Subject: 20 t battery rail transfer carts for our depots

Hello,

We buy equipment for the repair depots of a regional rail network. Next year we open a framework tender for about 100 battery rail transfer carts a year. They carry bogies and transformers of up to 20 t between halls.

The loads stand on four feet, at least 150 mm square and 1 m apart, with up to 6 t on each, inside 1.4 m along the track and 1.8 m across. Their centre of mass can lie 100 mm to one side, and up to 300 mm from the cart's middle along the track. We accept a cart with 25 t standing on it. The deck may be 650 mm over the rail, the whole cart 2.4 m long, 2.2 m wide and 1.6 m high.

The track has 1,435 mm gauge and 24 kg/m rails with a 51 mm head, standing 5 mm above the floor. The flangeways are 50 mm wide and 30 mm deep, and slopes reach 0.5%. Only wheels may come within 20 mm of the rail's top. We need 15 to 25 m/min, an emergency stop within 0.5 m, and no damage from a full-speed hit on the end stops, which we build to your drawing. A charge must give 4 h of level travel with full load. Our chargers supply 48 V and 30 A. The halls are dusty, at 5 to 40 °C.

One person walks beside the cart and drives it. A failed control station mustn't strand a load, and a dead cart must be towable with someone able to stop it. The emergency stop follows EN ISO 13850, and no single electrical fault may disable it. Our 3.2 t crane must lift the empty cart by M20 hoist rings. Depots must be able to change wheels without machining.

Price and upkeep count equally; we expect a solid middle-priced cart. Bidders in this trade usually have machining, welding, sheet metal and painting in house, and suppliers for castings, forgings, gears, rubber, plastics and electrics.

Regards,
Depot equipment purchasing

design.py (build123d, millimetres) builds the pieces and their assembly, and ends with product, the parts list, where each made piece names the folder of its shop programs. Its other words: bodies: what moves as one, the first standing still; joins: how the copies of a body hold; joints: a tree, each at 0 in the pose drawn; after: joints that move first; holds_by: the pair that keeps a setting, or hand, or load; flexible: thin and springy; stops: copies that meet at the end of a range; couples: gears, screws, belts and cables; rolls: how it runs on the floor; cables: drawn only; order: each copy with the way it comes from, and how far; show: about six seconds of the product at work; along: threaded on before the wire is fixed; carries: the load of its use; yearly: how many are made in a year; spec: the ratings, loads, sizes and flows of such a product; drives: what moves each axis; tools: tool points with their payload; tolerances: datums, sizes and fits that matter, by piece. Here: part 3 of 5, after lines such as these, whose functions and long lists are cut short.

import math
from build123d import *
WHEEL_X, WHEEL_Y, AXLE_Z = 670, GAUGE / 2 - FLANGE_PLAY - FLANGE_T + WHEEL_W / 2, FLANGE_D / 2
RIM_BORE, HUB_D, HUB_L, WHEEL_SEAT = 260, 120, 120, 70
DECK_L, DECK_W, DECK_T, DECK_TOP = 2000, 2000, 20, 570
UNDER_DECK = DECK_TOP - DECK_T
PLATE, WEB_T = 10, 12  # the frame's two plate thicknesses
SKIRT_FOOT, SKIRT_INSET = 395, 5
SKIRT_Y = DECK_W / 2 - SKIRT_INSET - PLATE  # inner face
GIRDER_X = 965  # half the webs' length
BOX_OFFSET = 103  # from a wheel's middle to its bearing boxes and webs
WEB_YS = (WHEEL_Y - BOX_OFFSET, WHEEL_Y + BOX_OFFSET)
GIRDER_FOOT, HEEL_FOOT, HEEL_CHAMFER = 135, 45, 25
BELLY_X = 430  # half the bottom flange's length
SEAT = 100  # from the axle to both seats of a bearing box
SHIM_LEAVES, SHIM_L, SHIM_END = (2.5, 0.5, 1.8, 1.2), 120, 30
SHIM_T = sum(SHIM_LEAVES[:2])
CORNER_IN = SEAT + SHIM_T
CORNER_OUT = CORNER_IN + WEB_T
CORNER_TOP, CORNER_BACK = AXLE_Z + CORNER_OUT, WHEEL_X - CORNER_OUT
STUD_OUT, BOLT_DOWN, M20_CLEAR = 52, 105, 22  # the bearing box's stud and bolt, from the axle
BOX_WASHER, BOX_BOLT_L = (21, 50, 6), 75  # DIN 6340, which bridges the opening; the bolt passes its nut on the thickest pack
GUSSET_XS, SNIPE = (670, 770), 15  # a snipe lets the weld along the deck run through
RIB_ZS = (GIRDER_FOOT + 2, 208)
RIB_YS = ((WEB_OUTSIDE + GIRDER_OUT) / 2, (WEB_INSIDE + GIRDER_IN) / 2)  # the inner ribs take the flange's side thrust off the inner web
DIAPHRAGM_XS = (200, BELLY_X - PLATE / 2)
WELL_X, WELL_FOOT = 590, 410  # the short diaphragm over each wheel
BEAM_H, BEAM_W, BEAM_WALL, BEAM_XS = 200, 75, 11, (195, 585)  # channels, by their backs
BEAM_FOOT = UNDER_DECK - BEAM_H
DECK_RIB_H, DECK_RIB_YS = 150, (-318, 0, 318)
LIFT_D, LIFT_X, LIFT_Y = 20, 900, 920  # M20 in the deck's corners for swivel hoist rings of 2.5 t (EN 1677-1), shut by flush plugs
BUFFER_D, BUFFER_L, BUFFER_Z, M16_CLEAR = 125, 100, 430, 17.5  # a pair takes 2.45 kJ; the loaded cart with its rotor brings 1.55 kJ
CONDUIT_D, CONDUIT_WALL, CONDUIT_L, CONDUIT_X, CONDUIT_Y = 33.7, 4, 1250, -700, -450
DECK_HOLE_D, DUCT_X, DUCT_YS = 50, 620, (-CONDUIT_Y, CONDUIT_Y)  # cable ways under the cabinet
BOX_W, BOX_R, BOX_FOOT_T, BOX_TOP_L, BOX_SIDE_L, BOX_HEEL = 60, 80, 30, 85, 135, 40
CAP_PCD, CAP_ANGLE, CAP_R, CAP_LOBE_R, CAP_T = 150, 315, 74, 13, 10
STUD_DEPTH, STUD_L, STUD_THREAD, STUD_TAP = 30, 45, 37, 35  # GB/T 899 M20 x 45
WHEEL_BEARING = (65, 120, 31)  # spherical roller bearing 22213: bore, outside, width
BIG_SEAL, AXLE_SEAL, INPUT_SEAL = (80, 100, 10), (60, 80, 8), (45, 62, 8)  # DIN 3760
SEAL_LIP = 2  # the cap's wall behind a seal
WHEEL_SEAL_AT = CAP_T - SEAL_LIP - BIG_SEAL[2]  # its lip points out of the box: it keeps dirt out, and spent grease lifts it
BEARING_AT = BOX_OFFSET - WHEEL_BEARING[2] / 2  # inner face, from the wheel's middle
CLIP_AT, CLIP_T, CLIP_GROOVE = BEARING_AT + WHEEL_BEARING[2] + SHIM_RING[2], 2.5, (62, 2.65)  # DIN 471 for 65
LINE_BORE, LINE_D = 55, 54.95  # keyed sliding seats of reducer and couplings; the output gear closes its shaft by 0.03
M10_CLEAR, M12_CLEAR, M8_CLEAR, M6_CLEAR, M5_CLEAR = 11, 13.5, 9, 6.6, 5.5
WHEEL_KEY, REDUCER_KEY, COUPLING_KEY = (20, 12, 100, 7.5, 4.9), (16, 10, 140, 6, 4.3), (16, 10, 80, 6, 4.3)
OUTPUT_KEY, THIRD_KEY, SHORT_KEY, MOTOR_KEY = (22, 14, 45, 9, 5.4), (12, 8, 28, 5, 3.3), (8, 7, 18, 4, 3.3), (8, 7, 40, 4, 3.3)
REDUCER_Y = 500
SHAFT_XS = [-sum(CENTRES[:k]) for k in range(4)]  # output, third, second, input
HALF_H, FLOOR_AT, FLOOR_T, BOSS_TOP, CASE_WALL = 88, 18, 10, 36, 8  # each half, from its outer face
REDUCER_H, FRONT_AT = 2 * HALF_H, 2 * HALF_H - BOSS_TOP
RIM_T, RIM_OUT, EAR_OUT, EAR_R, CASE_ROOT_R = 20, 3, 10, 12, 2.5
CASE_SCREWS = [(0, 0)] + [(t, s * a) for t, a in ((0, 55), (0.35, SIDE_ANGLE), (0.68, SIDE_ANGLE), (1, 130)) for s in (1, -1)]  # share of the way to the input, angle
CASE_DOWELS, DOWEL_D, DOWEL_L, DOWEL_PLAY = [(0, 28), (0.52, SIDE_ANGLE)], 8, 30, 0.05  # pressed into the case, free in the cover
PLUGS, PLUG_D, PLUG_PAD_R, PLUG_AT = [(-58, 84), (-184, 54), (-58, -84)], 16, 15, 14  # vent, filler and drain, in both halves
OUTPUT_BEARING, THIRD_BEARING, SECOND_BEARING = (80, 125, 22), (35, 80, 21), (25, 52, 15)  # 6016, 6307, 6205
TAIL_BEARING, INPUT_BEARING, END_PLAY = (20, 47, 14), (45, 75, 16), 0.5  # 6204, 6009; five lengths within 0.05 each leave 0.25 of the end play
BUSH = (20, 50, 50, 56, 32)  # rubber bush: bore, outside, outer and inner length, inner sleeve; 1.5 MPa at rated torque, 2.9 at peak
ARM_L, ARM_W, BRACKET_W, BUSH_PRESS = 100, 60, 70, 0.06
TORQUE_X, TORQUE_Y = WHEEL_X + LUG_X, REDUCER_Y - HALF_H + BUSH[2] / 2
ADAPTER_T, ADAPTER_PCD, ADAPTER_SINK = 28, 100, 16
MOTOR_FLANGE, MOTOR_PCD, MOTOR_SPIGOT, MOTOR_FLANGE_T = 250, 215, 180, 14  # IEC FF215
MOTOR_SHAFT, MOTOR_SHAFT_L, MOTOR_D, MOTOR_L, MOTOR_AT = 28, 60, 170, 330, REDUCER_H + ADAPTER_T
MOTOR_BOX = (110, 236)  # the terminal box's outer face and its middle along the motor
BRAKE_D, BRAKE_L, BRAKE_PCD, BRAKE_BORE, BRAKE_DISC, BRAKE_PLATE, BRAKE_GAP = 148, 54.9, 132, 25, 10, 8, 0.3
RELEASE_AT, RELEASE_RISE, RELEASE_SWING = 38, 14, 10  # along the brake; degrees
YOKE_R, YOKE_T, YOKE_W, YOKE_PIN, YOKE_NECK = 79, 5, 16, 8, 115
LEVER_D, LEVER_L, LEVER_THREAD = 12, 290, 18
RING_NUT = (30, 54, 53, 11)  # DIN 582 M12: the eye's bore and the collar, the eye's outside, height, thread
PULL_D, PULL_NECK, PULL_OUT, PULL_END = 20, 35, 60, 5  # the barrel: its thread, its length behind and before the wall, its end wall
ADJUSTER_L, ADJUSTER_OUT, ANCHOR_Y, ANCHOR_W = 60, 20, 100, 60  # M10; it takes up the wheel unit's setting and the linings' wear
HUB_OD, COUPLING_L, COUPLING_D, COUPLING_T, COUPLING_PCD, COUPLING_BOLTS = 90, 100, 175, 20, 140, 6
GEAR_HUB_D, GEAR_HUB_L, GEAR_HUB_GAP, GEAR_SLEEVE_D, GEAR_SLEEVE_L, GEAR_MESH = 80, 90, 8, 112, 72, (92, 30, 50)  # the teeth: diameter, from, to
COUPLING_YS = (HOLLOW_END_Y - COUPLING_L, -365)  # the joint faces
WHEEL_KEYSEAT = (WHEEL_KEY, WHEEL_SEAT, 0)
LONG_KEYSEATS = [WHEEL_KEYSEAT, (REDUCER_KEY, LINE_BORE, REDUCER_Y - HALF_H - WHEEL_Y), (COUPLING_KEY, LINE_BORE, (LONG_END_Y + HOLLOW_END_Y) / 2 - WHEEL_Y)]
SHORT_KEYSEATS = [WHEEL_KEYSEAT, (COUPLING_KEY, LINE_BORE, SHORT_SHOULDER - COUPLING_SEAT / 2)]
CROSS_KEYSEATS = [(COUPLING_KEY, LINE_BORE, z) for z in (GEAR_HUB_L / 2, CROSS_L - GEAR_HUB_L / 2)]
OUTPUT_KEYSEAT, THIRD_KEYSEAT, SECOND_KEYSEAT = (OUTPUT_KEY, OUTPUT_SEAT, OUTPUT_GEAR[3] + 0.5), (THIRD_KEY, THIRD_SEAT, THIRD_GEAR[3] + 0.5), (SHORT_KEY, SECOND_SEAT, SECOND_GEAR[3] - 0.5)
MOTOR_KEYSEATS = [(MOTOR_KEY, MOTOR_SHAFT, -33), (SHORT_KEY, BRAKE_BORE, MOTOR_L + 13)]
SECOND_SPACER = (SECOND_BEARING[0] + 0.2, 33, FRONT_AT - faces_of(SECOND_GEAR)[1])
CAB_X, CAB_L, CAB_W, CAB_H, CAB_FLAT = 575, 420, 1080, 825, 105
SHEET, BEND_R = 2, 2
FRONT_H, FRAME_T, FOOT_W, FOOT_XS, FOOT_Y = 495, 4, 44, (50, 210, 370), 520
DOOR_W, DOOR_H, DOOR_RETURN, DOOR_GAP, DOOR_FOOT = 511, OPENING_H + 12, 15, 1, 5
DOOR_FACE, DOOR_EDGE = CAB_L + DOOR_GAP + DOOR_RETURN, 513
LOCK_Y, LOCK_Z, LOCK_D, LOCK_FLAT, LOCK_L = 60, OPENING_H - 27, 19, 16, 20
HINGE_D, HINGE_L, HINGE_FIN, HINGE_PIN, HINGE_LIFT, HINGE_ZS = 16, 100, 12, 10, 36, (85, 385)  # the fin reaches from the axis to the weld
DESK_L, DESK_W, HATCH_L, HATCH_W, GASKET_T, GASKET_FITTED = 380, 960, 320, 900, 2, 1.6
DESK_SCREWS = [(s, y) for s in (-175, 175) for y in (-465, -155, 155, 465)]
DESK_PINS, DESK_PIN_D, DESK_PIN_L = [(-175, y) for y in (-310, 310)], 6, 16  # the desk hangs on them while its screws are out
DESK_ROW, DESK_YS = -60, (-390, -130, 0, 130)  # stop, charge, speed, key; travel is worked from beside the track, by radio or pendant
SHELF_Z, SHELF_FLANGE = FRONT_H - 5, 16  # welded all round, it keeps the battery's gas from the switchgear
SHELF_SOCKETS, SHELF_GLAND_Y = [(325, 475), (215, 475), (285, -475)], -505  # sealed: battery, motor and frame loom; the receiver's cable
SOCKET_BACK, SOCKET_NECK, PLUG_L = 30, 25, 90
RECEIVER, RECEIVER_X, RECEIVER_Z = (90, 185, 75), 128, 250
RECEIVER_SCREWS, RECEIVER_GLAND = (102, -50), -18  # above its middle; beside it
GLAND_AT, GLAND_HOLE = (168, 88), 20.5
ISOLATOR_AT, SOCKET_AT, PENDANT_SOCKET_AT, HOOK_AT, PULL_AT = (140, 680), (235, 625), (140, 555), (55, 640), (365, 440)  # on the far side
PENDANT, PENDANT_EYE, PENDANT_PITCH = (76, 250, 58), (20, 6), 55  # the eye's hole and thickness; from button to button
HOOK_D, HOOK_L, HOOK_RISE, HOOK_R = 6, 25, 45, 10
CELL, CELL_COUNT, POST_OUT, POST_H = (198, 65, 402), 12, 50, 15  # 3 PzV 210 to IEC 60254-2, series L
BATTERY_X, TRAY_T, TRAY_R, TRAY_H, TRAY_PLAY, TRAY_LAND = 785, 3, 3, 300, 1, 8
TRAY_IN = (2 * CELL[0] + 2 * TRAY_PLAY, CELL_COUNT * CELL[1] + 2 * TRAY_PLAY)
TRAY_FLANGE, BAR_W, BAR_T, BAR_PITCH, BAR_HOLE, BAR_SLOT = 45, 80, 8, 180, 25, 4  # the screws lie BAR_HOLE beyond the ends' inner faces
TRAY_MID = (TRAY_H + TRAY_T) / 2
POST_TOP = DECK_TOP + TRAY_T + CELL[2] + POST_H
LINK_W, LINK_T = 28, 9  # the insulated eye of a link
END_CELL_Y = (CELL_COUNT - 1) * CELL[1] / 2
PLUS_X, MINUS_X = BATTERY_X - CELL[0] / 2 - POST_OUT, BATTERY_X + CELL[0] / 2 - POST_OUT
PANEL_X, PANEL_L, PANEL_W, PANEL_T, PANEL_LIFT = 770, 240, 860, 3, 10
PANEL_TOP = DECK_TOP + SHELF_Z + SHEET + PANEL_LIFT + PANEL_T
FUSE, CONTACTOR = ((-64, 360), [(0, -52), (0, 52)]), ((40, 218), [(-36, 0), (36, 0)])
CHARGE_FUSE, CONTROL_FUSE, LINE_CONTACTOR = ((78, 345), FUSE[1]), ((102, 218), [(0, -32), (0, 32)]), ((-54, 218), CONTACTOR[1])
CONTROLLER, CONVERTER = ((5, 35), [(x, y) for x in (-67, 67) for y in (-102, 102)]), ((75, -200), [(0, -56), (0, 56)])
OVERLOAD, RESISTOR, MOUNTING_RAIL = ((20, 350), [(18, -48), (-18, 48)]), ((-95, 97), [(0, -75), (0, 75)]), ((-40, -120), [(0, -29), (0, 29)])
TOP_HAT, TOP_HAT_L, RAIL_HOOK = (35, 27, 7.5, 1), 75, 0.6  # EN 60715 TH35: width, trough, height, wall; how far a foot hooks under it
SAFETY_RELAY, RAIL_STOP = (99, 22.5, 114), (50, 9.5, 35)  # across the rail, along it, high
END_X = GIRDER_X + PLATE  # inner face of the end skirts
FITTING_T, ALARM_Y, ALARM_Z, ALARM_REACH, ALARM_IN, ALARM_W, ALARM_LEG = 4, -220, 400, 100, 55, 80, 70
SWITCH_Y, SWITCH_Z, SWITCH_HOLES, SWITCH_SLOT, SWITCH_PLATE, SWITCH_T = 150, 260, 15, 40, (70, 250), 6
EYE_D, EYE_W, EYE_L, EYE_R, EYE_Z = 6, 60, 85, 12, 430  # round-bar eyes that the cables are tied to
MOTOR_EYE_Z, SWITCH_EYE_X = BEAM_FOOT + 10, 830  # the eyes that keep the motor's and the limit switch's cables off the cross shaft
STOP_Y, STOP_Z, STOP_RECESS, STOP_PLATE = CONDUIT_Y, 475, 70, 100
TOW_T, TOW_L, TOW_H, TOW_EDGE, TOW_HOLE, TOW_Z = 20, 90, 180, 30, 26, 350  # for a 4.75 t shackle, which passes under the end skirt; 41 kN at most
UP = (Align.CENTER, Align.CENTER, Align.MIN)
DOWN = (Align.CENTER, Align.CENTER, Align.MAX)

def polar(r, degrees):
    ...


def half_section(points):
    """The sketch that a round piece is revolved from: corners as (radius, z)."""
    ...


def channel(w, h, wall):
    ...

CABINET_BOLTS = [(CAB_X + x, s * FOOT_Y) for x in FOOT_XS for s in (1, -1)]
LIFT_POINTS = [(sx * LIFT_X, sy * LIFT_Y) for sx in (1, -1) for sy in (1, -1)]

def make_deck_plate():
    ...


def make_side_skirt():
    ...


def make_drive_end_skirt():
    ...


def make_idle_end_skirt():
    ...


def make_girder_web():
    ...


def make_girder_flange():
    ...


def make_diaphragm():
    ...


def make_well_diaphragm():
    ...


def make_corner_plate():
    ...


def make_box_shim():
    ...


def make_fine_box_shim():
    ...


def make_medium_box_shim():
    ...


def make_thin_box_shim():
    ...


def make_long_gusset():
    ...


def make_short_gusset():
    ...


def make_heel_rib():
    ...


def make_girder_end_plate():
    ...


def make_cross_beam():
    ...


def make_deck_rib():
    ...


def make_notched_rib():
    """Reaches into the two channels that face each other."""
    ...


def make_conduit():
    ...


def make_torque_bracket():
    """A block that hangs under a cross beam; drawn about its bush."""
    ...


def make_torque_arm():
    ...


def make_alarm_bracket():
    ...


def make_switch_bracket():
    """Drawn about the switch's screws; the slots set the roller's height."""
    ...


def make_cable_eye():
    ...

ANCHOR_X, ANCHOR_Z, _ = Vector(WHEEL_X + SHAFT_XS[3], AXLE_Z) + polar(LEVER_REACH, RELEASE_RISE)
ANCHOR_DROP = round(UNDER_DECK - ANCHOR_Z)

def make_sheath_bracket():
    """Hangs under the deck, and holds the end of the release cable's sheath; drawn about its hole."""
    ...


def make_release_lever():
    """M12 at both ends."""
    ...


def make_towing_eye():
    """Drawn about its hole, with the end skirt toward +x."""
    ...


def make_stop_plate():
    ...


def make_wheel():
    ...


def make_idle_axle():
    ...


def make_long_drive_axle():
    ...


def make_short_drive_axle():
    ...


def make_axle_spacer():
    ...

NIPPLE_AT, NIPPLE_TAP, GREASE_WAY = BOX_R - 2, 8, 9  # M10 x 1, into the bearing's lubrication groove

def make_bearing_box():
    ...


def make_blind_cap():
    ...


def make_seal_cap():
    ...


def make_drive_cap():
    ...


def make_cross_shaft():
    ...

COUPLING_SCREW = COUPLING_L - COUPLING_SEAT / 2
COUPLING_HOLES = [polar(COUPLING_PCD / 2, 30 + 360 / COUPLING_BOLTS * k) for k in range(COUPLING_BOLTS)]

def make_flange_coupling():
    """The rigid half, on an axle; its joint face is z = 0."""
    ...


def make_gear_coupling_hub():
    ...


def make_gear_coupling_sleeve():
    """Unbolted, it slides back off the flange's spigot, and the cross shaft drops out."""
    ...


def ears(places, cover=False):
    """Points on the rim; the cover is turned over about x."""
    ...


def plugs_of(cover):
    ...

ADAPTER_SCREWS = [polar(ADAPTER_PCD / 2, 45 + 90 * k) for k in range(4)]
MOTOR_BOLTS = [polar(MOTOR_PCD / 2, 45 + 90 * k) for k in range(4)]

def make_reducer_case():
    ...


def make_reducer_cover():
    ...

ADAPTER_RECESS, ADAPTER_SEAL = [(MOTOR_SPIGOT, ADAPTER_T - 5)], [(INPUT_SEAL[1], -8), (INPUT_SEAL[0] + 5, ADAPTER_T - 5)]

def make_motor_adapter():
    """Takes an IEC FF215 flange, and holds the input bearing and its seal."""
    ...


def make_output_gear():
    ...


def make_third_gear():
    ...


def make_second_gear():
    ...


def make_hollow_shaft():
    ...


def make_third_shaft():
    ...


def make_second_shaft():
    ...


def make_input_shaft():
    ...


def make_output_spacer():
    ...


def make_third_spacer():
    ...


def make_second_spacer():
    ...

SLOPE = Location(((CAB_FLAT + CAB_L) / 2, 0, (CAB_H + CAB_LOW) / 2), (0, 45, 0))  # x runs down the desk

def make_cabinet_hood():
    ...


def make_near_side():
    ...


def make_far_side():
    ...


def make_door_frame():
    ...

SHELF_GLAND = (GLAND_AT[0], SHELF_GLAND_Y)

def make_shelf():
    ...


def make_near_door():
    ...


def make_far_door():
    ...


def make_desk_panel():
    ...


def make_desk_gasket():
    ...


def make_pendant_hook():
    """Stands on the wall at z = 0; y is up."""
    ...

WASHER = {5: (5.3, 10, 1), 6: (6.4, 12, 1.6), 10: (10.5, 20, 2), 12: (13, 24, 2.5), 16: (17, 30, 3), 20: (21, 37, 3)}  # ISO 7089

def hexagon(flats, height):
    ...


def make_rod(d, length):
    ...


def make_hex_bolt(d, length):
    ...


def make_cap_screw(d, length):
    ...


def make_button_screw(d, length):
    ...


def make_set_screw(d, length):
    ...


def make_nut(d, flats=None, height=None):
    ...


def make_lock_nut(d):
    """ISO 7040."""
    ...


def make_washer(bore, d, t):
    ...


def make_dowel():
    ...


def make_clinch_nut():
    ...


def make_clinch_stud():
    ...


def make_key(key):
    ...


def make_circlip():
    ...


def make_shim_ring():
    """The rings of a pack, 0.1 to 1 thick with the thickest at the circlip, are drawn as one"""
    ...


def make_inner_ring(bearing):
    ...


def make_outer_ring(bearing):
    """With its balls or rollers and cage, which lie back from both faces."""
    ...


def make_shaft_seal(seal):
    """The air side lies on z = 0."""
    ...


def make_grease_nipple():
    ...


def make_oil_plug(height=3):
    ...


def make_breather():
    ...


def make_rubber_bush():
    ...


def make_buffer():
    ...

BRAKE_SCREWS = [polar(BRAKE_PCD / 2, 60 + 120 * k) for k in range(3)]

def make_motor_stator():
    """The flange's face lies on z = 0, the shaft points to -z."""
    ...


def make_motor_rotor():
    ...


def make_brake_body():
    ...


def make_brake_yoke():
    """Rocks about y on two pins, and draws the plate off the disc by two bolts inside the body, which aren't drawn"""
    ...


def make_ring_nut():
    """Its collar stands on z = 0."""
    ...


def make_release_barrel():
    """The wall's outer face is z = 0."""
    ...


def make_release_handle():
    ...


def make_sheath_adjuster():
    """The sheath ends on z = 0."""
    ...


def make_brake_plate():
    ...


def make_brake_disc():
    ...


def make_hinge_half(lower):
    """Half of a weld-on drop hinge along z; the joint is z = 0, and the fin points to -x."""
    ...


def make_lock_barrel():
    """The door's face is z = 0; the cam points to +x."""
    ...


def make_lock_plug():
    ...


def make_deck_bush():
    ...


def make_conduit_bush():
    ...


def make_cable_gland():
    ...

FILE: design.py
def make_radio_receiver():
    """Its back lies on z = 0, y is up."""
    w, h, deep = RECEIVER
    with BuildPart() as box:
        with BuildSketch():
            RectangleRounded(w, h, 8)
        extrude(amount=deep)
        chamfer(box.edges().group_by(Axis.Z)[-1], 3)
        with BuildSketch(Plane.XY.offset(deep - 22)):  # the lid's seam
            RectangleRounded(w + 2, h + 2, 8)
            RectangleRounded(w - 2, h - 2, 7, mode=Mode.SUBTRACT)
        extrude(amount=1.5, mode=Mode.SUBTRACT)
        with BuildSketch(Plane.XY.offset(deep)):  # label field, grip flutes and the lamp's window
            with Locations((0, 18)):
                RectangleRounded(w - 16, 62, 3)
            with Locations((0, -50)):
                with GridLocations(14, 0, 5, 1):
                    SlotOverall(54, 7, rotation=90)
        extrude(amount=-1.5, mode=Mode.SUBTRACT)
        with Locations((0, 66, deep)):
            Cylinder(9, 8, align=DOWN, mode=Mode.SUBTRACT)
        with BuildSketch(Plane.YZ.offset(w / 2)):  # aerial housing
            with Locations((60, deep - 40)):
                RectangleRounded(46, 26, 8)
        extrude(amount=7)
        with BuildSketch():  # hanger
            with Locations((0, RECEIVER_SCREWS[0] - 8)):
                SlotOverall(40, 24, rotation=90)
        extrude(amount=12)
        with Locations((0, RECEIVER_SCREWS[0])):
            Hole(M6_CLEAR / 2)
        with Locations((0, RECEIVER_SCREWS[1])):
            Cylinder(3, 14, align=UP, mode=Mode.SUBTRACT)
        with Locations(Location((RECEIVER_GLAND, -h / 2, 48), (-90, 0, 0))):
            Cylinder(10, 10, align=UP, mode=Mode.SUBTRACT)
    return box.part


# ---------------------------------------------------------------- bought: electrics


def make_cell():
    with BuildPart() as cell:
        with BuildSketch():
            RectangleRounded(*CELL[:2], 4)
        extrude(amount=CELL[2])
        with Locations((0, 0, CELL[2])):
            Cylinder(11, 10, align=UP)  # relief valve
            with GridLocations(2 * POST_OUT, 0, 2, 1):
                Cylinder(LINK_W / 2, POST_H, align=UP)  # the lid shrouds each post
                Cylinder(5, POST_H, align=UP, mode=Mode.SUBTRACT)
    return cell.part


LUG_L, POWER_D, TERMINAL_BOLT_L = 42, 10, 22


def link_eye():
    with BuildPart() as eye:
        Cylinder(LINK_W / 2, LINK_T, align=UP)
        Hole(5.25)
    return eye.part


def make_cell_link():
    """Stranded copper between two eyes, sheathed all over."""
    with BuildPart() as link:
        with GridLocations(0, CELL[1], 1, 2):
            add(link_eye())
        with Locations(Location((0, 0, LINK_T / 2), (90, 0, 0))):
            Cylinder(LINK_T / 2 - 0.5, CELL[1] - LINK_W + 4)
    return link.part


def make_cable_lug():
    with BuildPart() as lug:
        add(link_eye())
        with Locations(Location((0, LINK_W / 2 - 2, LINK_T / 2), (-90, 0, 0))):
            Cylinder(POWER_D / 2 + 1, LUG_L - LINK_W / 2 + 2, align=UP)
        split(bisect_by=Plane.XY)
        split(bisect_by=Plane.XY.offset(LINK_T), keep=Keep.BOTTOM)
    return lug.part


def make_terminal_bolt():
    """Its head is moulded over with plastic, and seals on the eye."""
    with BuildPart() as bolt:
        add(hexagon(22, 8))
        add(make_rod(10, TERMINAL_BOLT_L))
    return bolt.part


def device(foot, holes, case, studs, stud_h=10):
    """Switchgear on a 4 mm foot plate; studs are its power terminals."""
    with BuildPart() as unit:
        with BuildSketch():
            RectangleRounded(*foot, 4)
            with Locations(*holes):
                Circle(M5_CLEAR / 2, mode=Mode.SUBTRACT)
        extrude(amount=4)
        with BuildSketch():
            RectangleRounded(*case[:2], 4)
        extrude(amount=case[2])
        for x, y in studs:
            with Locations((x, y, case[2])):
                Cylinder(8, stud_h, align=UP)
    return unit.part


FUSE_STUDS, FUSE_H = [(0, 30), (0, -30)], 30
CONTROL_FUSE_STUDS = [(0, 14), (0, -14)]
CONTACTOR_STUDS, CONTACTOR_H = [(0, 22), (0, -22)], 70
CONTROLLER_STUDS, CONTROLLER_H = [(25, 75), (59, 75), (-59, 10), (-59, 40)], 60  # B+, B-, M1, M2
OVERLOAD_STUDS, OVERLOAD_H = [(0, -28), (0, 28)], 90
CONVERTER_H, RESISTOR_H = 34, 20


def make_stud_fuse():
    return device((36, 120), FUSE[1], (32, 86, FUSE_H), FUSE_STUDS)


def make_control_fuse():
    return device((22, 76), CONTROL_FUSE[1], (20, 48, FUSE_H), CONTROL_FUSE_STUDS)


def make_contactor():
    return device((88, 50), CONTACTOR[1], (54, 70, CONTACTOR_H), CONTACTOR_STUDS)


def make_precharge_resistor():
    return device((40, 165), RESISTOR[1], (40, 135, RESISTOR_H), [])


def make_overload_relay():
    """Its three poles are strapped in series; only the two outer terminals are drawn"""
    return device((55, 110), OVERLOAD[1], (55, 80, OVERLOAD_H), OVERLOAD_STUDS)


def make_mounting_rail():
    w, trough, high, t = TOP_HAT
    with BuildPart() as rail:
        with BuildSketch(Plane.XZ):
            add(channel(trough, high, t))
            with Locations(*[(s * (w + trough - 2 * t) / 4, high - t / 2) for s in (1, -1)]):
                Rectangle((w - trough) / 2 + t, t)
        extrude(amount=TOP_HAT_L / 2, both=True)
        with Locations(*MOUNTING_RAIL[1]):
            Hole(M5_CLEAR / 2)
    return rail.part


def rail_unit(length, w, high):
    """A case with stepped shoulders, whose foot snaps over the rail's brims; drawn as it sits on the rail."""
    foot = TOP_HAT[2] - 3
    with BuildPart() as unit:
        with BuildSketch(Plane.XZ):
            with Locations((0, foot)):
                Rectangle(length, high, align=(Align.CENTER, Align.MIN))
            with Locations((0, TOP_HAT[2])):
                Rectangle(TOP_HAT[0], TOP_HAT[3], align=(Align.CENTER, Align.MAX), mode=Mode.SUBTRACT)
                Rectangle(TOP_HAT[0] - 2 * RAIL_HOOK, TOP_HAT[2], align=(Align.CENTER, Align.MAX), mode=Mode.SUBTRACT)
            with Locations((length / 2, foot + high), (-length / 2, foot + high)):
                Rectangle(length / 2, high / 4, mode=Mode.SUBTRACT)
                Rectangle(length / 4, high / 2, mode=Mode.SUBTRACT)
        extrude(amount=w / 2, both=True)
    return unit.part


def make_safety_relay():
    return rail_unit(*SAFETY_RELAY)


def make_rail_end_stop():
    return rail_unit(*RAIL_STOP)


def make_motor_controller():
    with BuildPart() as unit:
        add(device((150, 220), CONTROLLER[1], (146, 184, CONTROLLER_H), CONTROLLER_STUDS))
        with Locations((10, -20, CONTROLLER_H)):  # cooling fins
            with GridLocations(12, 0, 8, 1):
                Box(6, 120, 12, align=DOWN, mode=Mode.SUBTRACT)
    return unit.part


def make_converter():
    return device((70, 128), CONVERTER[1], (70, 94, CONVERTER_H), [])


def panel_unit(d, depth, front):
    """A control for a round panel hole: the panel's face is z = 0, front the corners of what stands on it."""
    with BuildPart() as unit:
        revolve(half_section([(0, -depth), (d / 2, -depth), (d / 2, 0), *front, (0, front[-1][1])]), Axis.Z)
    return unit.part


def make_stop_button():
    return panel_unit(22, 16, [(14.5, 0), (14.5, 12), (11, 12), (11, 20), (20, 22), (20, 30), (14, 35)])


def make_key_switch():
    with BuildPart() as switch:
        add(panel_unit(22, 16, [(14.5, 0), (14.5, 10), (10, 12), (10, 16)]))
        with Locations((0, 0, 16)):
            Box(20, 2, 18, align=UP)
    return switch.part


def make_speed_knob():
    return panel_unit(22, BLOCK_L, [(14.5, 0), (14.5, 6), (12, 6), (11, 24), (10, 25)])


BLOCK_L, BIG_DEPTH = 44, 50


def make_contact_block():
    """The collar that fixes a 22 mm control from behind, with its contacts and screw terminals."""
    with BuildPart() as block:
        with BuildSketch():
            RectangleRounded(40, 30, 3)
        extrude(amount=BLOCK_L)
        Cylinder(11, 18, align=UP, mode=Mode.SUBTRACT)
    return block.part


def make_charge_display():
    return panel_unit(52, BIG_DEPTH, [(29, 0), (29, 4), (27, 6), (24, 6), (24, 4)])


def make_isolator():
    with BuildPart() as switch:
        add(panel_unit(52, BIG_DEPTH, [(34, 0), (34, 6), (24, 10), (24, 16)]))
        with Locations((0, 0, 16)):
            Box(12, 60, 20, align=UP)
    return switch.part


def make_charge_socket():
    return panel_unit(52, BIG_DEPTH, [(32, 0), (32, 5), (28, 5), (28, 22), (25, 25)])


def make_socket(d):
    """A round socket with a keyway in its threaded neck; its flange seals on the wall."""
    with BuildPart() as socket:
        add(panel_unit(d, SOCKET_BACK, [(d / 2 + 6, 0), (d / 2 + 6, 5), (d / 2, 5), (d / 2, SOCKET_NECK)]))
        with Locations((d / 2 - 4, 0, SOCKET_NECK)):
            Box(3, 3, 10, align=DOWN, mode=Mode.SUBTRACT)
    return socket.part


def make_plug(d):
    """Drawn as it sits on its socket, with the ring screwed home."""
    with BuildPart() as plug:
        revolve(half_section([(0, SOCKET_NECK), (d / 2, SOCKET_NECK), (d / 2, 8), (d / 2 + 4, 8), (d / 2 + 4, 36), (d / 2, 38), (d / 2, PLUG_L - 20), (0.35 * d, PLUG_L), (0, PLUG_L)]), Axis.Z)
        with Locations((d / 2 - 4, 0, SOCKET_NECK)):
            Box(2.6, 2.6, 9, align=DOWN)
    return plug.part


PENDANT_TOP = -30  # its case, from the eye


def make_pendant():
    """Its back lies on z = 0, y is up; drawn about its eye. From the top: stop, start, forward, reverse."""
    w, h, deep = PENDANT
    with BuildPart() as pendant:
        with BuildSketch():
            with Locations((0, PENDANT_TOP - h / 2)):
                RectangleRounded(w, h, 12)
        extrude(amount=deep)
        chamfer(pendant.edges().group_by(Axis.Z)[-1], 4)
        with BuildSketch():
            with Locations((0, PENDANT_TOP / 2)):
                SlotCenterToCenter(-PENDANT_TOP, 2 * PENDANT_EYE[0], rotation=90)
            Circle(PENDANT_EYE[0] / 2, mode=Mode.SUBTRACT)
        extrude(amount=PENDANT_EYE[1])
        buttons = [(0, PENDANT_TOP - h / 2 + (1.5 - k) * PENDANT_PITCH, deep) for k in range(4)]
        with Locations(*buttons):
            Cylinder(14, 8, align=UP)
        with Locations(buttons[0]):
            add(make_stop_button())
    return pendant.part


def make_alarm():
    """Hangs by its threaded neck; the lens points to +z."""
    return panel_unit(20, 14, [(38, 0), (38, 38), (34, 40), (32, 92), (24, 102), (12, 105)])


SWITCH_BODY, SWITCH_LEVER = (42, 80, 36), 110


def make_limit_switch():
    """Its back lies on z = 0, y is up; the roller hangs below."""
    w, h, deep = SWITCH_BODY
    with BuildPart() as switch:
        with BuildSketch():
            RectangleRounded(w, h, 4)
            with Locations((0, -h / 2 - 12)):
                Rectangle(30, 26)
            with GridLocations(2 * SWITCH_HOLES, 0, 2, 1):
                Circle(2.5, mode=Mode.SUBTRACT)
        extrude(amount=deep)
        with BuildSketch(Plane.YZ.offset(15)):
            with Locations((-h / 2 - 12 - SWITCH_LEVER / 2, deep / 2)):
                SlotCenterToCenter(SWITCH_LEVER, 14)
        extrude(amount=5)
        with Locations(Location((20, -h / 2 - 12 - SWITCH_LEVER, deep / 2), (0, 90, 0))):
            Cylinder(14, 10, align=UP)
    return switch.part


# ---------------------------------------------------------------- places


SIDES = (1, -1)
CORNERS = [(sx, sy) for sy in SIDES for sx in SIDES]  # far driven, far idle, near driven, near idle
FACING_X, FACING_Y, FLIP = Plane.YZ.location, Plane.XZ.location, Rot(180, 0, 0)


def half_turn(s):
    return Rot(0, 0, 90 - 90 * s)


def lengthwise(x, y, z, t):
    """A plate that stands along the track, with its middle on y."""
    return Pos(x, y + t / 2, z) * FACING_Y


def crosswise(x, y, t, side=1):
    """A plate that stands across the track, with its middle on x."""
    return Pos(x, y, 0) * half_turn(side) * Pos(-t / 2, 0, 0) * FACING_X


def in_keyseat(key, d, z):
    return Plane(origin=(d / 2 - key[3], 0, z), x_dir=(0, 0, 1), z_dir=(1, 0, 0)).location


BEAMS = [Plane(origin=(s * x, 0, UNDER_DECK - BEAM_H / 2), x_dir=(0, 0, 1), z_dir=(0, s * way, 0)).location for x, way in zip(BEAM_XS, SIDES) for s in SIDES]
WHEELS = [Pos(sx * WHEEL_X, sy * WHEEL_Y, AXLE_Z) * Rot(-90 * sy, 0, 0) for sx, sy in CORNERS]
BOXES = [(sx, sy, k) for sx, sy in CORNERS for k in SIDES]  # outer, then inner
SEATS = [Pos(sx * WHEEL_X, sy * (WHEEL_Y + k * BOX_OFFSET), AXLE_Z) * half_turn(sx) for sx, sy, k in BOXES]
BEARINGS = [wheel * Rot(90 - 90 * k, 0, 0) * Pos(0, 0, BEARING_AT) for wheel in WHEELS for k in SIDES]
WHEEL_SIDE, FREE_SIDE = ([seat * FACING_Y * Rot(0, 0, CAP_ANGLE) * Rot(90 + 90 * sx * sy * k * way, 0, 0) * Pos(0, 0, BOX_W / 2) for seat, (sx, sy, k) in zip(SEATS, BOXES)] for way in (-1, 1))
DRIVEN_BOXES = [n for n, (sx, _, k) in enumerate(BOXES) if sx > 0 and k < 0]  # an axle passes their free side
BLIND_BOXES = [n for n in range(len(BOXES)) if n not in DRIVEN_BOXES]
TOP_NUTS = [seat * Pos(STUD_OUT, 0, CORNER_OUT) for seat in SEATS]
SIDE_NUTS = [seat * Pos(-CORNER_OUT, 0, -BOLT_DOWN) * Rot(0, -90, 0) for seat in SEATS]
SHIM_SEATS = (Pos(STUD_OUT, 0, SEAT), Pos(-CORNER_IN, 0, -BOLT_DOWN) * Rot(0, 90, 0))
SHIMS = [[seat * face * Pos(0, 0, under + t / 2) * Rot(90 + 90 * sx * sy * k, 0, 0) * Pos(0, 0, -t / 2) for seat, (sx, sy, k) in zip(SEATS, BOXES)]  # each slot opens toward the wheel
         for face, (first, second) in zip(SHIM_SEATS, (SHIM_LEAVES[:2], SHIM_LEAVES[2:])) for under, t in ((0, first), (first, second))]
REDUCER = Pos(WHEEL_X, REDUCER_Y, AXLE_Z) * FACING_Y
OUTPUT, THIRD, SECOND, INPUT = [REDUCER * Pos(x, 0, 0) for x in SHAFT_XS]
COVER = REDUCER * Pos(0, 0, REDUCER_H) * FLIP
ADAPTER_AT, MOTOR, BRAKE = (INPUT * Pos(0, 0, z) for z in (REDUCER_H, MOTOR_AT, MOTOR_AT + MOTOR_L))
YOKE = BRAKE * Rot(0, 0, RELEASE_RISE) * Pos(0, 0, RELEASE_AT)
LEVER = YOKE * Pos(YOKE_NECK - LEVER_THREAD, 0, 0) * Rot(0, 90, 0)
LEVER_EYE = LEVER * Pos(0, 0, LEVER_L - RING_NUT[3])
ANCHOR = lengthwise(round(ANCHOR_X), ANCHOR_Y, UNDER_DECK - ANCHOR_DROP, PLATE)
ADJUSTER = ANCHOR * Pos(0, 0, PLATE + ADJUSTER_OUT - ADJUSTER_L) * FLIP
CROSS = Pos(WHEEL_X, COUPLING_YS[0] - GEAR_HUB_GAP, AXLE_Z) * FACING_Y
RIGID_HALVES, GEAR_HALVES = ([Pos(WHEEL_X, y, AXLE_Z) * Rot(90 * way * s, 0, 0) for y, s in zip(COUPLING_YS, SIDES)] for way in (-1, 1))
KEY_TOP = LINE_BORE / 2 - COUPLING_KEY[3] + COUPLING_KEY[1]
PINS = [Pos(TORQUE_X, TORQUE_Y, AXLE_Z + up) * FACING_Y for up in (0, ARM_L)]
CABINET = Pos(CAB_X, 0, DECK_TOP)
DESK = CABINET * SLOPE * Pos(0, 0, GASKET_FITTED + SHEET)
CONTROLS = [DESK * Pos(DESK_ROW, y, 0) for y in DESK_YS]
FAR_WALL = [CABINET * Pos(x, CAB_W / 2, z) * Rot(-90, 0, 0) for x, z in (ISOLATOR_AT, SOCKET_AT, PENDANT_SOCKET_AT)]
PULL = CABINET * Pos(PULL_AT[0], CAB_W / 2, PULL_AT[1]) * Rot(-90, 0, 0)
HOOK = CABINET * Pos(HOOK_AT[0], CAB_W / 2, HOOK_AT[1]) * half_turn(-1) * FACING_Y
HANGING = HOOK * Pos(0, (HOOK_D - PENDANT_EYE[0]) / 2, 0)
UNDER_SHELF = [CABINET * Pos(x, y, SHELF_Z) * FLIP for x, y in SHELF_SOCKETS]
RADIO = CABINET * Pos(RECEIVER_X, -CAB_W / 2, RECEIVER_Z) * FACING_Y
GLANDS = [RADIO * Pos(RECEIVER_GLAND, -RECEIVER[1] / 2, 48) * Rot(90, 0, 0), CABINET * Pos(GLAND_AT[0], -CAB_W / 2, GLAND_AT[1]) * FACING_Y,
          CABINET * Pos(*SHELF_GLAND, SHELF_Z) * FLIP]
HINGES = [CABINET * Pos(CAB_L + HINGE_FIN, s * (DOOR_EDGE + HINGE_FIN), z) for s in SIDES for z in HINGE_ZS]
LOCKS = [CABINET * Pos(DOOR_FACE, s * LOCK_Y, LOCK_Z) * FACING_X * Rot(0, 0, 90) for s in SIDES]
PANEL = Pos(PANEL_X, 0, PANEL_TOP)
ROWS = [BATTERY_X - s * CELL[0] / 2 for s in SIDES]
LINKS = [(x + POST_OUT * (-1) ** k, END_CELL_Y - (k + 0.5) * CELL[1]) for x in ROWS for k in range(CELL_COUNT - 1)]
LUGS = [Pos(x, s * END_CELL_Y, POST_TOP) * half_turn(s) for s in SIDES for x in (PLUS_X, MINUS_X)]
TRAY_ENDS = [Pos(BATTERY_X, s * TRAY_IN[1] / 2, DECK_TOP + TRAY_MID) * Rot(90 - 90 * s, 0, 0) for s in SIDES]
BARS = [Pos(BATTERY_X + CELL[0], 0, DECK_TOP + TRAY_MID + s * BAR_PITCH / 2) * FACING_X for s in SIDES]
BAR_SCREWS = [bar * Pos(s * (TRAY_IN[1] / 2 + BAR_HOLE), 0, 0) for s in SIDES for bar in BARS]
ALARMS = [Pos(s * (END_X - ALARM_IN), ALARM_Y, ALARM_Z) for s in SIDES]
SWITCHES = [Pos(s * (END_X - SWITCH_T), SWITCH_Y, SWITCH_Z) * half_turn(-s) * FACING_X for s in SIDES]
STOP = Pos(-END_X, STOP_Y, STOP_Z) * half_turn(-1) * FACING_X
TOWING_EYES = [half_turn(s) * lengthwise(END_X - TOW_EDGE, (PLATE + TOW_T) / 2, TOW_Z, TOW_T) for s in SIDES]  # beside the middle deck rib
BUFFERS = [Pos(sx * (END_X + PLATE), sy * WHEEL_Y, BUFFER_Z) * half_turn(sx) * FACING_X for sx, sy in CORNERS]
CONDUIT_Z = BEAM_FOOT - CONDUIT_D / 2
MOTOR_TERMINALS = (MOTOR * Pos(MOTOR_BOX[0], 0, MOTOR_BOX[1])).position
EYES = [Pos(BEAM_XS[1], y, EYE_Z) * FACING_X for y in DUCT_YS] + [Pos(x, DECK_RIB_YS[0], UNDER_DECK - DECK_RIB_H) * FLIP for x in (DUCT_X + 10, CONDUIT_X - 52)]
EYES += [Pos(BEAM_XS[1], MOTOR_TERMINALS.Y, MOTOR_EYE_Z) * FACING_X, Pos(SWITCH_EYE_X, DECK_RIB_YS[1], UNDER_DECK - DECK_RIB_H) * FLIP]
CONDUIT = Pos(CONDUIT_X, CONDUIT_Y, CONDUIT_Z) * FACING_X


def copies(piece, places):
    return [place * piece for place in places]


def behind(place, depth):
    """The place on the back of a wall that is depth thick."""
    return place * Pos(0, 0, -depth) * FLIP


def raised(places, z):
    return [place * Pos(0, 0, z) for place in places]


SWITCH_SCREWS = [behind(place * Pos(s * SWITCH_HOLES, 0, 0), SWITCH_T) for place in SWITCHES for s in SIDES]

if __name__ == "__main__":
    assembly = Compound(children=[
        Pos(0, 0, UNDER_DECK) * make_deck_plate(),  # Deck plate-1
        *copies(make_side_skirt(), [lengthwise(0, s * (SKIRT_Y + PLATE / 2), SKIRT_FOOT, PLATE) for s in SIDES]),  # Side skirt
        crosswise(END_X + PLATE / 2, 0, PLATE) * make_drive_end_skirt(),  # Drive end skirt-1
        crosswise(-END_X - PLATE / 2, 0, PLATE) * make_idle_end_skirt(),  # Idle end skirt-1
        *copies(make_girder_web(), [lengthwise(0, s * y, 0, WEB_T) for s in SIDES for y in WEB_YS]),  # Girder web
        *copies(make_girder_flange(), [Pos(0, s * WHEEL_Y, GIRDER_FOOT) for s in SIDES]),  # Girder flange
        *copies(make_diaphragm(), [crosswise(sx * x, sy * WHEEL_Y, PLATE) for sx, sy in CORNERS for x in DIAPHRAGM_XS]),  # Diaphragm
        *copies(make_well_diaphragm(), [crosswise(sx * WELL_X, sy * WHEEL_Y, PLATE) for sx, sy in CORNERS]),  # Well diaphragm
        *copies(make_corner_plate(), SEATS),  # Corner plate
        *copies(make_long_gusset(), [crosswise(sx * (BELLY_X - PLATE / 2), 0, PLATE, sy) for sx, sy in CORNERS]),  # Long gusset

        *copies(make_short_gusset(), [crosswise(sx * x, 0, PLATE, sy) for sx, sy in CORNERS for x in GUSSET_XS]),  # Short gusset
        *copies(make_heel_rib(), [Pos(sx * (BELLY_X + CORNER_BACK) / 2, sy * y, z) for y in RIB_YS for sx, sy in CORNERS for z in RIB_ZS]),  # Heel rib
        *copies(make_girder_end_plate(), [crosswise(sx * (GIRDER_X + PLATE / 2), 0, PLATE, sy) for sx, sy in CORNERS]),  # Girder end plate
        *copies(make_cross_beam(), BEAMS),  # Cross beam
        *copies(make_deck_rib(), [lengthwise(s * sum(BEAM_XS), y, UNDER_DECK, PLATE) for s in (0, 1, -1) for y in DECK_RIB_YS]),  # Deck rib
        *copies(make_notched_rib(), [lengthwise(s * sum(BEAM_XS) / 2, y, UNDER_DECK, PLATE) for s in SIDES for y in DECK_RIB_YS]),  # Notched rib
        CONDUIT * make_conduit(),  # Conduit-1
        *copies(make_conduit_bush(), [CONDUIT * Pos(0, 0, CONDUIT_L), CONDUIT * FLIP]),  # Conduit grommet
        *copies(make_deck_bush(), [Pos(DUCT_X, y, DECK_TOP) for y in DUCT_YS]),  # Deck grommet
        *copies(make_cable_eye(), EYES),  # Cable eye
        PINS[1] * Pos(0, 0, -BUSH[2] / 2) * make_torque_bracket(),  # Torque bracket-1
        *copies(make_alarm_bracket(), [Pos(s * END_X, ALARM_Y, ALARM_Z) * half_turn(s) for s in SIDES]),  # Alarm bracket
        *copies(make_switch_bracket(), raised(SWITCHES, -SWITCH_T)),  # Switch bracket
        STOP * Pos(0, 0, -FITTING_T) * make_stop_plate(),  # Stop plate-1
        *copies(make_towing_eye(), TOWING_EYES),  # Towing eye
        ANCHOR * make_sheath_bracket(),  # Sheath bracket-1
        *copies(make_set_screw(LIFT_D, DECK_T), [Pos(x, y, DECK_TOP) for x, y in LIFT_POINTS]),  # Lifting plug
        *copies(make_buffer(), BUFFERS),  # Buffer
        *copies(make_lock_nut(16), [behind(place, 2 * PLATE) for place in BUFFERS]),  # Buffer nut

        *copies(make_wheel(), WHEELS),  # Wheel
        WHEELS[0] * make_long_drive_axle(),  # Long drive axle-1
        WHEELS[2] * make_short_drive_axle(),  # Short drive axle-1
        *copies(make_idle_axle(), WHEELS[1::2]),  # Idle axle
        *copies(make_key(WHEEL_KEY), [wheel * in_keyseat(*WHEEL_KEYSEAT) for wheel in WHEELS]),  # Wheel key
        *copies(make_axle_spacer(), raised(WHEELS, HUB_L / 2)),  # Axle spacer
        *copies(make_bearing_box(), [seat * FACING_Y for seat in SEATS]),  # Bearing box
        *copies(make_inner_ring(WHEEL_BEARING), BEARINGS),  # Wheel bearing inner ring
        *copies(make_outer_ring(WHEEL_BEARING), BEARINGS),  # Wheel bearing outer ring
        *copies(make_shim_ring(), raised(BEARINGS, WHEEL_BEARING[2])),  # Shim ring
        *copies(make_circlip(), raised(BEARINGS, CLIP_AT - BEARING_AT)),  # Circlip
        *copies(make_seal_cap(), WHEEL_SIDE),  # Seal cap
        *copies(make_blind_cap(), [FREE_SIDE[n] for n in BLIND_BOXES]),  # Blind cap
        *copies(make_drive_cap(), [FREE_SIDE[n] for n in DRIVEN_BOXES]),  # Drive cap
        *copies(make_shaft_seal(BIG_SEAL), raised(WHEEL_SIDE, WHEEL_SEAL_AT)),  # Wheel seal
        *copies(make_shaft_seal(AXLE_SEAL), [behind(FREE_SIDE[n], SEAL_LIP - CAP_T) for n in DRIVEN_BOXES]),  # Axle seal
        *copies(make_hex_bolt(10, 25), [place * Pos(*polar(CAP_PCD / 2, 120 * k), CAP_T) for place in WHEEL_SIDE + FREE_SIDE for k in range(3)]),  # Cap bolt, thread lock
        *copies(make_grease_nipple(), [seat * Pos(NIPPLE_AT, 0, 0) * Rot(0, 90, 0) for seat in SEATS]),  # Grease nipple
        *copies(make_rod(20, STUD_DEPTH + STUD_L), raised(TOP_NUTS, STUD_L - SHIM_T - WEB_T)),  # Box stud
        *copies(make_hex_bolt(20, BOX_BOLT_L), [behind(place, WEB_T + SHIM_T + BOX_FOOT_T) for place in SIDE_NUTS]),  # Box bolt
        *copies(make_box_shim(), SHIMS[0]),  # Box shim
        *copies(make_fine_box_shim(), SHIMS[1]),  # Fine box shim
        *copies(make_medium_box_shim(), SHIMS[2]),  # Medium box shim
        *copies(make_thin_box_shim(), SHIMS[3]),  # Thin box shim
        *copies(make_washer(*BOX_WASHER), TOP_NUTS + SIDE_NUTS),  # Box washer
        *copies(make_nut(20), raised(TOP_NUTS + SIDE_NUTS, BOX_WASHER[2])),  # Box nut

        REDUCER * make_reducer_case(),  # Reducer case-1
        COVER * make_reducer_cover(),  # Reducer cover-1
        *copies(make_dowel(), [REDUCER * Pos(x, y, HALF_H - DOWEL_L / 2) for x, y in ears(CASE_DOWELS)]),  # Case dowel
        *copies(make_cap_screw(8, 35), [REDUCER * Pos(x, y, HALF_H + RIM_T) for x, y in ears(CASE_SCREWS)]),  # Case screw
        *copies(make_oil_plug(), [half * Pos(x, y, PLUG_AT) * FLIP for half, plugs in ((COVER, plugs_of(True)[1:]), (REDUCER, PLUGS)) for x, y in plugs]),  # Oil plug
        COVER * Pos(*plugs_of(True)[0], PLUG_AT) * FLIP * make_breather(),  # Breather-1
        OUTPUT * make_hollow_shaft(),  # Hollow shaft-1
        OUTPUT * half_turn(-1) * make_output_gear(),  # Output gear-1
        OUTPUT * half_turn(-1) * in_keyseat(*OUTPUT_KEYSEAT) * make_key(OUTPUT_KEY),  # Output key-1
        OUTPUT * Pos(0, 0, BOSS_TOP) * make_output_spacer(),  # Output spacer-1
        *copies(make_inner_ring(OUTPUT_BEARING), [OUTPUT * Pos(0, 0, z) for z in (BOSS_TOP - OUTPUT_BEARING[2], FRONT_AT)]),  # Output bearing inner ring
        *copies(make_outer_ring(OUTPUT_BEARING), [OUTPUT * Pos(0, 0, z) for z in (BOSS_TOP - OUTPUT_BEARING[2], FRONT_AT)]),  # Output bearing outer ring
        *copies(make_shaft_seal(BIG_SEAL), raised([REDUCER, COVER], 1)),  # Output seal
        THIRD * make_third_shaft(),  # Third shaft-1
        THIRD * make_third_gear(),  # Third gear-1
        THIRD * in_keyseat(*THIRD_KEYSEAT) * make_key(THIRD_KEY),  # Third key-1
        THIRD * Pos(0, 0, BOSS_TOP) * make_third_spacer(),  # Third spacer-1
        *copies(make_inner_ring(THIRD_BEARING), [THIRD * Pos(0, 0, z) for z in (BOSS_TOP - THIRD_BEARING[2], FRONT_AT)]),  # Third bearing inner ring
        *copies(make_outer_ring(THIRD_BEARING), [THIRD * Pos(0, 0, z) for z in (BOSS_TOP - THIRD_BEARING[2], FRONT_AT)]),  # Third bearing outer ring
        SECOND * make_second_shaft(),  # Second shaft-1
        SECOND * make_second_gear(),  # Second gear-1
        *copies(make_key(SHORT_KEY), [SECOND * in_keyseat(*SECOND_KEYSEAT), MOTOR * in_keyseat(*MOTOR_KEYSEATS[1])]),  # Short key
        SECOND * Pos(0, 0, FRONT_AT - SECOND_SPACER[2]) * make_second_spacer(),  # Second spacer-1
        *copies(make_inner_ring(SECOND_BEARING), [SECOND * Pos(0, 0, z) for z in (BOSS_TOP - SECOND_BEARING[2], FRONT_AT)]),  # Second bearing inner ring
        *copies(make_outer_ring(SECOND_BEARING), [SECOND * Pos(0, 0, z) for z in (BOSS_TOP - SECOND_BEARING[2], FRONT_AT)]),  # Second bearing outer ring
        INPUT * make_input_shaft(),  # Input shaft-1
        INPUT * Pos(0, 0, BOSS_TOP - TAIL_BEARING[2]) * make_inner_ring(TAIL_BEARING),  # Tail bearing inner ring-1
        INPUT * Pos(0, 0, BOSS_TOP - TAIL_BEARING[2]) * make_outer_ring(TAIL_BEARING),  # Tail bearing outer ring-1
        INPUT * Pos(0, 0, FRONT_AT) * make_inner_ring(INPUT_BEARING),  # Input bearing inner ring-1
        INPUT * Pos(0, 0, FRONT_AT) * make_outer_ring(INPUT_BEARING),  # Input bearing outer ring-1
        ADAPTER_AT * make_motor_adapter(),  # Motor adapter-1
        behind(ADAPTER_AT, -ADAPTER_SEAL[0][1]) * make_shaft_seal(INPUT_SEAL),  # Input seal-1
        *copies(make_cap_screw(10, 30), [ADAPTER_AT * Pos(x, y, ADAPTER_T - ADAPTER_SINK) for x, y in ADAPTER_SCREWS]),  # Adapter screw
        MOTOR * make_motor_stator(),  # Motor stator-1
        MOTOR * make_motor_rotor(),  # Motor rotor-1
        MOTOR * in_keyseat(*MOTOR_KEYSEATS[0]) * make_key(MOTOR_KEY),  # Motor key-1
        *copies(make_hex_bolt(12, 40), [MOTOR * Pos(x, y, MOTOR_FLANGE_T) for x, y in MOTOR_BOLTS]),  # Motor bolt
        BRAKE * make_brake_body(),  # Brake body-1
        BRAKE * make_brake_plate(),  # Brake plate-1
        BRAKE * make_brake_disc(),  # Brake disc-1
        *copies(make_cap_screw(6, 65), [BRAKE * Pos(x, y, BRAKE_L) for x, y in BRAKE_SCREWS]),  # Brake screw
        YOKE * make_brake_yoke(),  # Brake yoke-1
        LEVER * make_release_lever(),  # Release lever-1
        LEVER_EYE * make_ring_nut(),  # Lever eye-1
        ADJUSTER * make_sheath_adjuster(),  # Sheath adjuster-1
        *copies(make_nut(10), [ANCHOR * FLIP, ANCHOR * Pos(0, 0, PLATE)]),  # Adjuster nut
        PULL * make_release_barrel(),  # Release barrel-1
        PULL * make_release_handle(),  # Release handle-1
        behind(PULL, SHEET) * make_nut(PULL_D, 27, 6),  # Release barrel nut-1
        *copies(make_rubber_bush(), PINS),  # Torque bush
        *copies(make_torque_arm(), [PINS[0] * Pos(0, ARM_L / 2, z) for z in (BUSH[3] / 2, -BUSH[3] / 2 - PLATE)]),  # Torque arm
        *copies(make_hex_bolt(20, 110), [behind(place, BUSH[3] / 2 + PLATE) for place in PINS]),  # Torque bolt
        *copies(make_lock_nut(20), raised(PINS, BUSH[3] / 2 + PLATE)),  # Torque nut

        WHEELS[0] * in_keyseat(*LONG_KEYSEATS[1]) * make_key(REDUCER_KEY),  # Reducer key-1
        *copies(make_key(COUPLING_KEY), [WHEELS[0] * in_keyseat(*LONG_KEYSEATS[2]), *[CROSS * in_keyseat(*seat) for seat in CROSS_KEYSEATS], WHEELS[2] * in_keyseat(*SHORT_KEYSEATS[1])]),  # Coupling key
        CROSS * make_cross_shaft(),  # Cross shaft-1
        *copies(make_gear_coupling_hub(), GEAR_HALVES),  # Gear coupling hub
        *copies(make_gear_coupling_sleeve(), GEAR_HALVES),  # Gear coupling sleeve
        *copies(make_flange_coupling(), RIGID_HALVES),  # Flange coupling
        *copies(make_set_screw(10, 12), [half * Pos(KEY_TOP + 12, 0, COUPLING_SCREW) * Rot(0, 90, 0) for half in RIGID_HALVES]),  # Set screw
        *copies(make_hex_bolt(12, 60), [half * Pos(x, y, COUPLING_T) for half in GEAR_HALVES for x, y in COUPLING_HOLES]),  # Coupling bolt
        *copies(make_lock_nut(12), [half * Pos(x, y, COUPLING_T) for half in RIGID_HALVES for x, y in COUPLING_HOLES]),  # Coupling nut

        CABINET * make_cabinet_hood(),  # Cabinet hood-1
        CABINET * Pos(0, -CAB_W / 2, 0) * make_near_side(),  # Near side-1
        CABINET * Pos(0, CAB_W / 2, 0) * make_far_side(),  # Far side-1
        CABINET * Pos(CAB_L - FRAME_T, 0, 0) * FACING_X * make_door_frame(),  # Door frame-1
        CABINET * Pos(0, 0, SHELF_Z) * make_shelf(),  # Shelf-1
        *copies(make_nut(12, 19, 10), [Pos(x, y, DECK_TOP + SHEET) for x, y in CABINET_BOLTS]),  # Weld nut
        *copies(make_hex_bolt(12, 40), [Pos(x, y, UNDER_DECK - WASHER[12][2]) * FLIP for x, y in CABINET_BOLTS]),  # Cabinet bolt
        *copies(make_washer(*WASHER[12]), [Pos(x, y, UNDER_DECK) * FLIP for x, y in CABINET_BOLTS]),  # Cabinet washer
        CABINET * Pos(DOOR_FACE, DOOR_EDGE - DOOR_W / 2, DOOR_FOOT + DOOR_H / 2) * FACING_X * make_far_door(),  # Far door-1
        CABINET * Pos(DOOR_FACE, DOOR_W / 2 - DOOR_EDGE, DOOR_FOOT + DOOR_H / 2) * FACING_X * make_near_door(),  # Near door-1
        *copies(make_hinge_half(True), HINGES),  # Hinge pin half
        *copies(make_hinge_half(False), [place * Rot(0, 0, math.copysign(90, place.position.Y)) for place in HINGES]),  # Hinge socket half
        *copies(make_lock_barrel(), LOCKS),  # Lock barrel
        *copies(make_lock_plug(), LOCKS),  # Lock plug
        *copies(make_nut(LOCK_D, 22, 3), [behind(place, SHEET) for place in LOCKS]),  # Lock nut
        DESK * Pos(0, 0, -SHEET) * make_desk_panel(),  # Desk panel-1
        CABINET * SLOPE * Pos(0, 0, (GASKET_FITTED - GASKET_T) / 2) * make_desk_gasket(),  # Desk gasket-1
        *copies(make_washer(*WASHER[6]), [CABINET * SLOPE * Pos(place) for place in DESK_SCREWS]),  # Gasket stop
        *copies(make_clinch_nut(), [behind(CABINET * SLOPE * Pos(place), SHEET) for place in DESK_SCREWS]),  # Clinch nut
        *copies(make_button_screw(6, 12), [DESK * Pos(place) for place in DESK_SCREWS]),  # Desk screw
        *copies(make_clinch_stud(), [CABINET * SLOPE * Pos(x, y, -SHEET) for x, y in DESK_PINS]),  # Desk pin
        *copies(make_stop_button(), [CONTROLS[0], STOP]),  # Emergency stop button
        CONTROLS[1] * make_charge_display(),  # Charge display-1
        CONTROLS[2] * make_speed_knob(),  # Speed potentiometer-1
        CONTROLS[3] * make_key_switch(),  # Key switch-1
        *copies(make_contact_block(), [behind(CONTROLS[0], SHEET), behind(STOP, FITTING_T)]),  # Stop button contacts
        behind(CONTROLS[2], SHEET) * make_nut(22, 27, 6),  # Potentiometer nut-1
        behind(CONTROLS[3], SHEET) * make_contact_block(),  # Key switch contacts-1
        UNDER_SHELF[0] * make_socket(52),  # Battery socket-1
        UNDER_SHELF[0] * make_plug(52),  # Battery plug-1
        UNDER_SHELF[1] * make_socket(52),  # Motor socket-1
        UNDER_SHELF[1] * make_plug(52),  # Motor plug-1
        UNDER_SHELF[2] * make_socket(52),  # Loom socket-1
        UNDER_SHELF[2] * make_plug(52),  # Loom plug-1
        FAR_WALL[2] * make_socket(22),  # Pendant socket-1
        FAR_WALL[2] * make_plug(22),  # Pendant plug-1
        behind(FAR_WALL[2], SHEET) * make_nut(22, 27, 6),  # Pendant socket nut-1
        HOOK * make_pendant_hook(),  # Pendant hook-1
        HANGING * make_pendant(),  # Pendant-1
        FAR_WALL[0] * make_isolator(),  # Battery isolator-1
        FAR_WALL[1] * make_charge_socket(),  # Charge socket-1
        *copies(make_nut(52, 60, 6), [behind(place, SHEET) for place in (CONTROLS[1], *FAR_WALL[:2], *UNDER_SHELF)]),  # Panel nut
        RADIO * make_radio_receiver(),  # Radio receiver-1
        RADIO * Pos(0, RECEIVER_SCREWS[0], 12) * make_hex_bolt(6, 25),  # Hanger bolt-1
        behind(RADIO * Pos(0, RECEIVER_SCREWS[0], 0), SHEET) * make_lock_nut(6),  # Hanger nut-1
        behind(RADIO * Pos(0, RECEIVER_SCREWS[1], 0), SHEET) * make_hex_bolt(6, 12),  # Receiver bolt-1
        *copies(make_cable_gland(), GLANDS),  # Cable gland
        *copies(make_nut(20, 26, 5), [behind(GLANDS[1], SHEET), *raised(ALARMS, FITTING_T), behind(GLANDS[2], SHEET)]),  # Gland nut
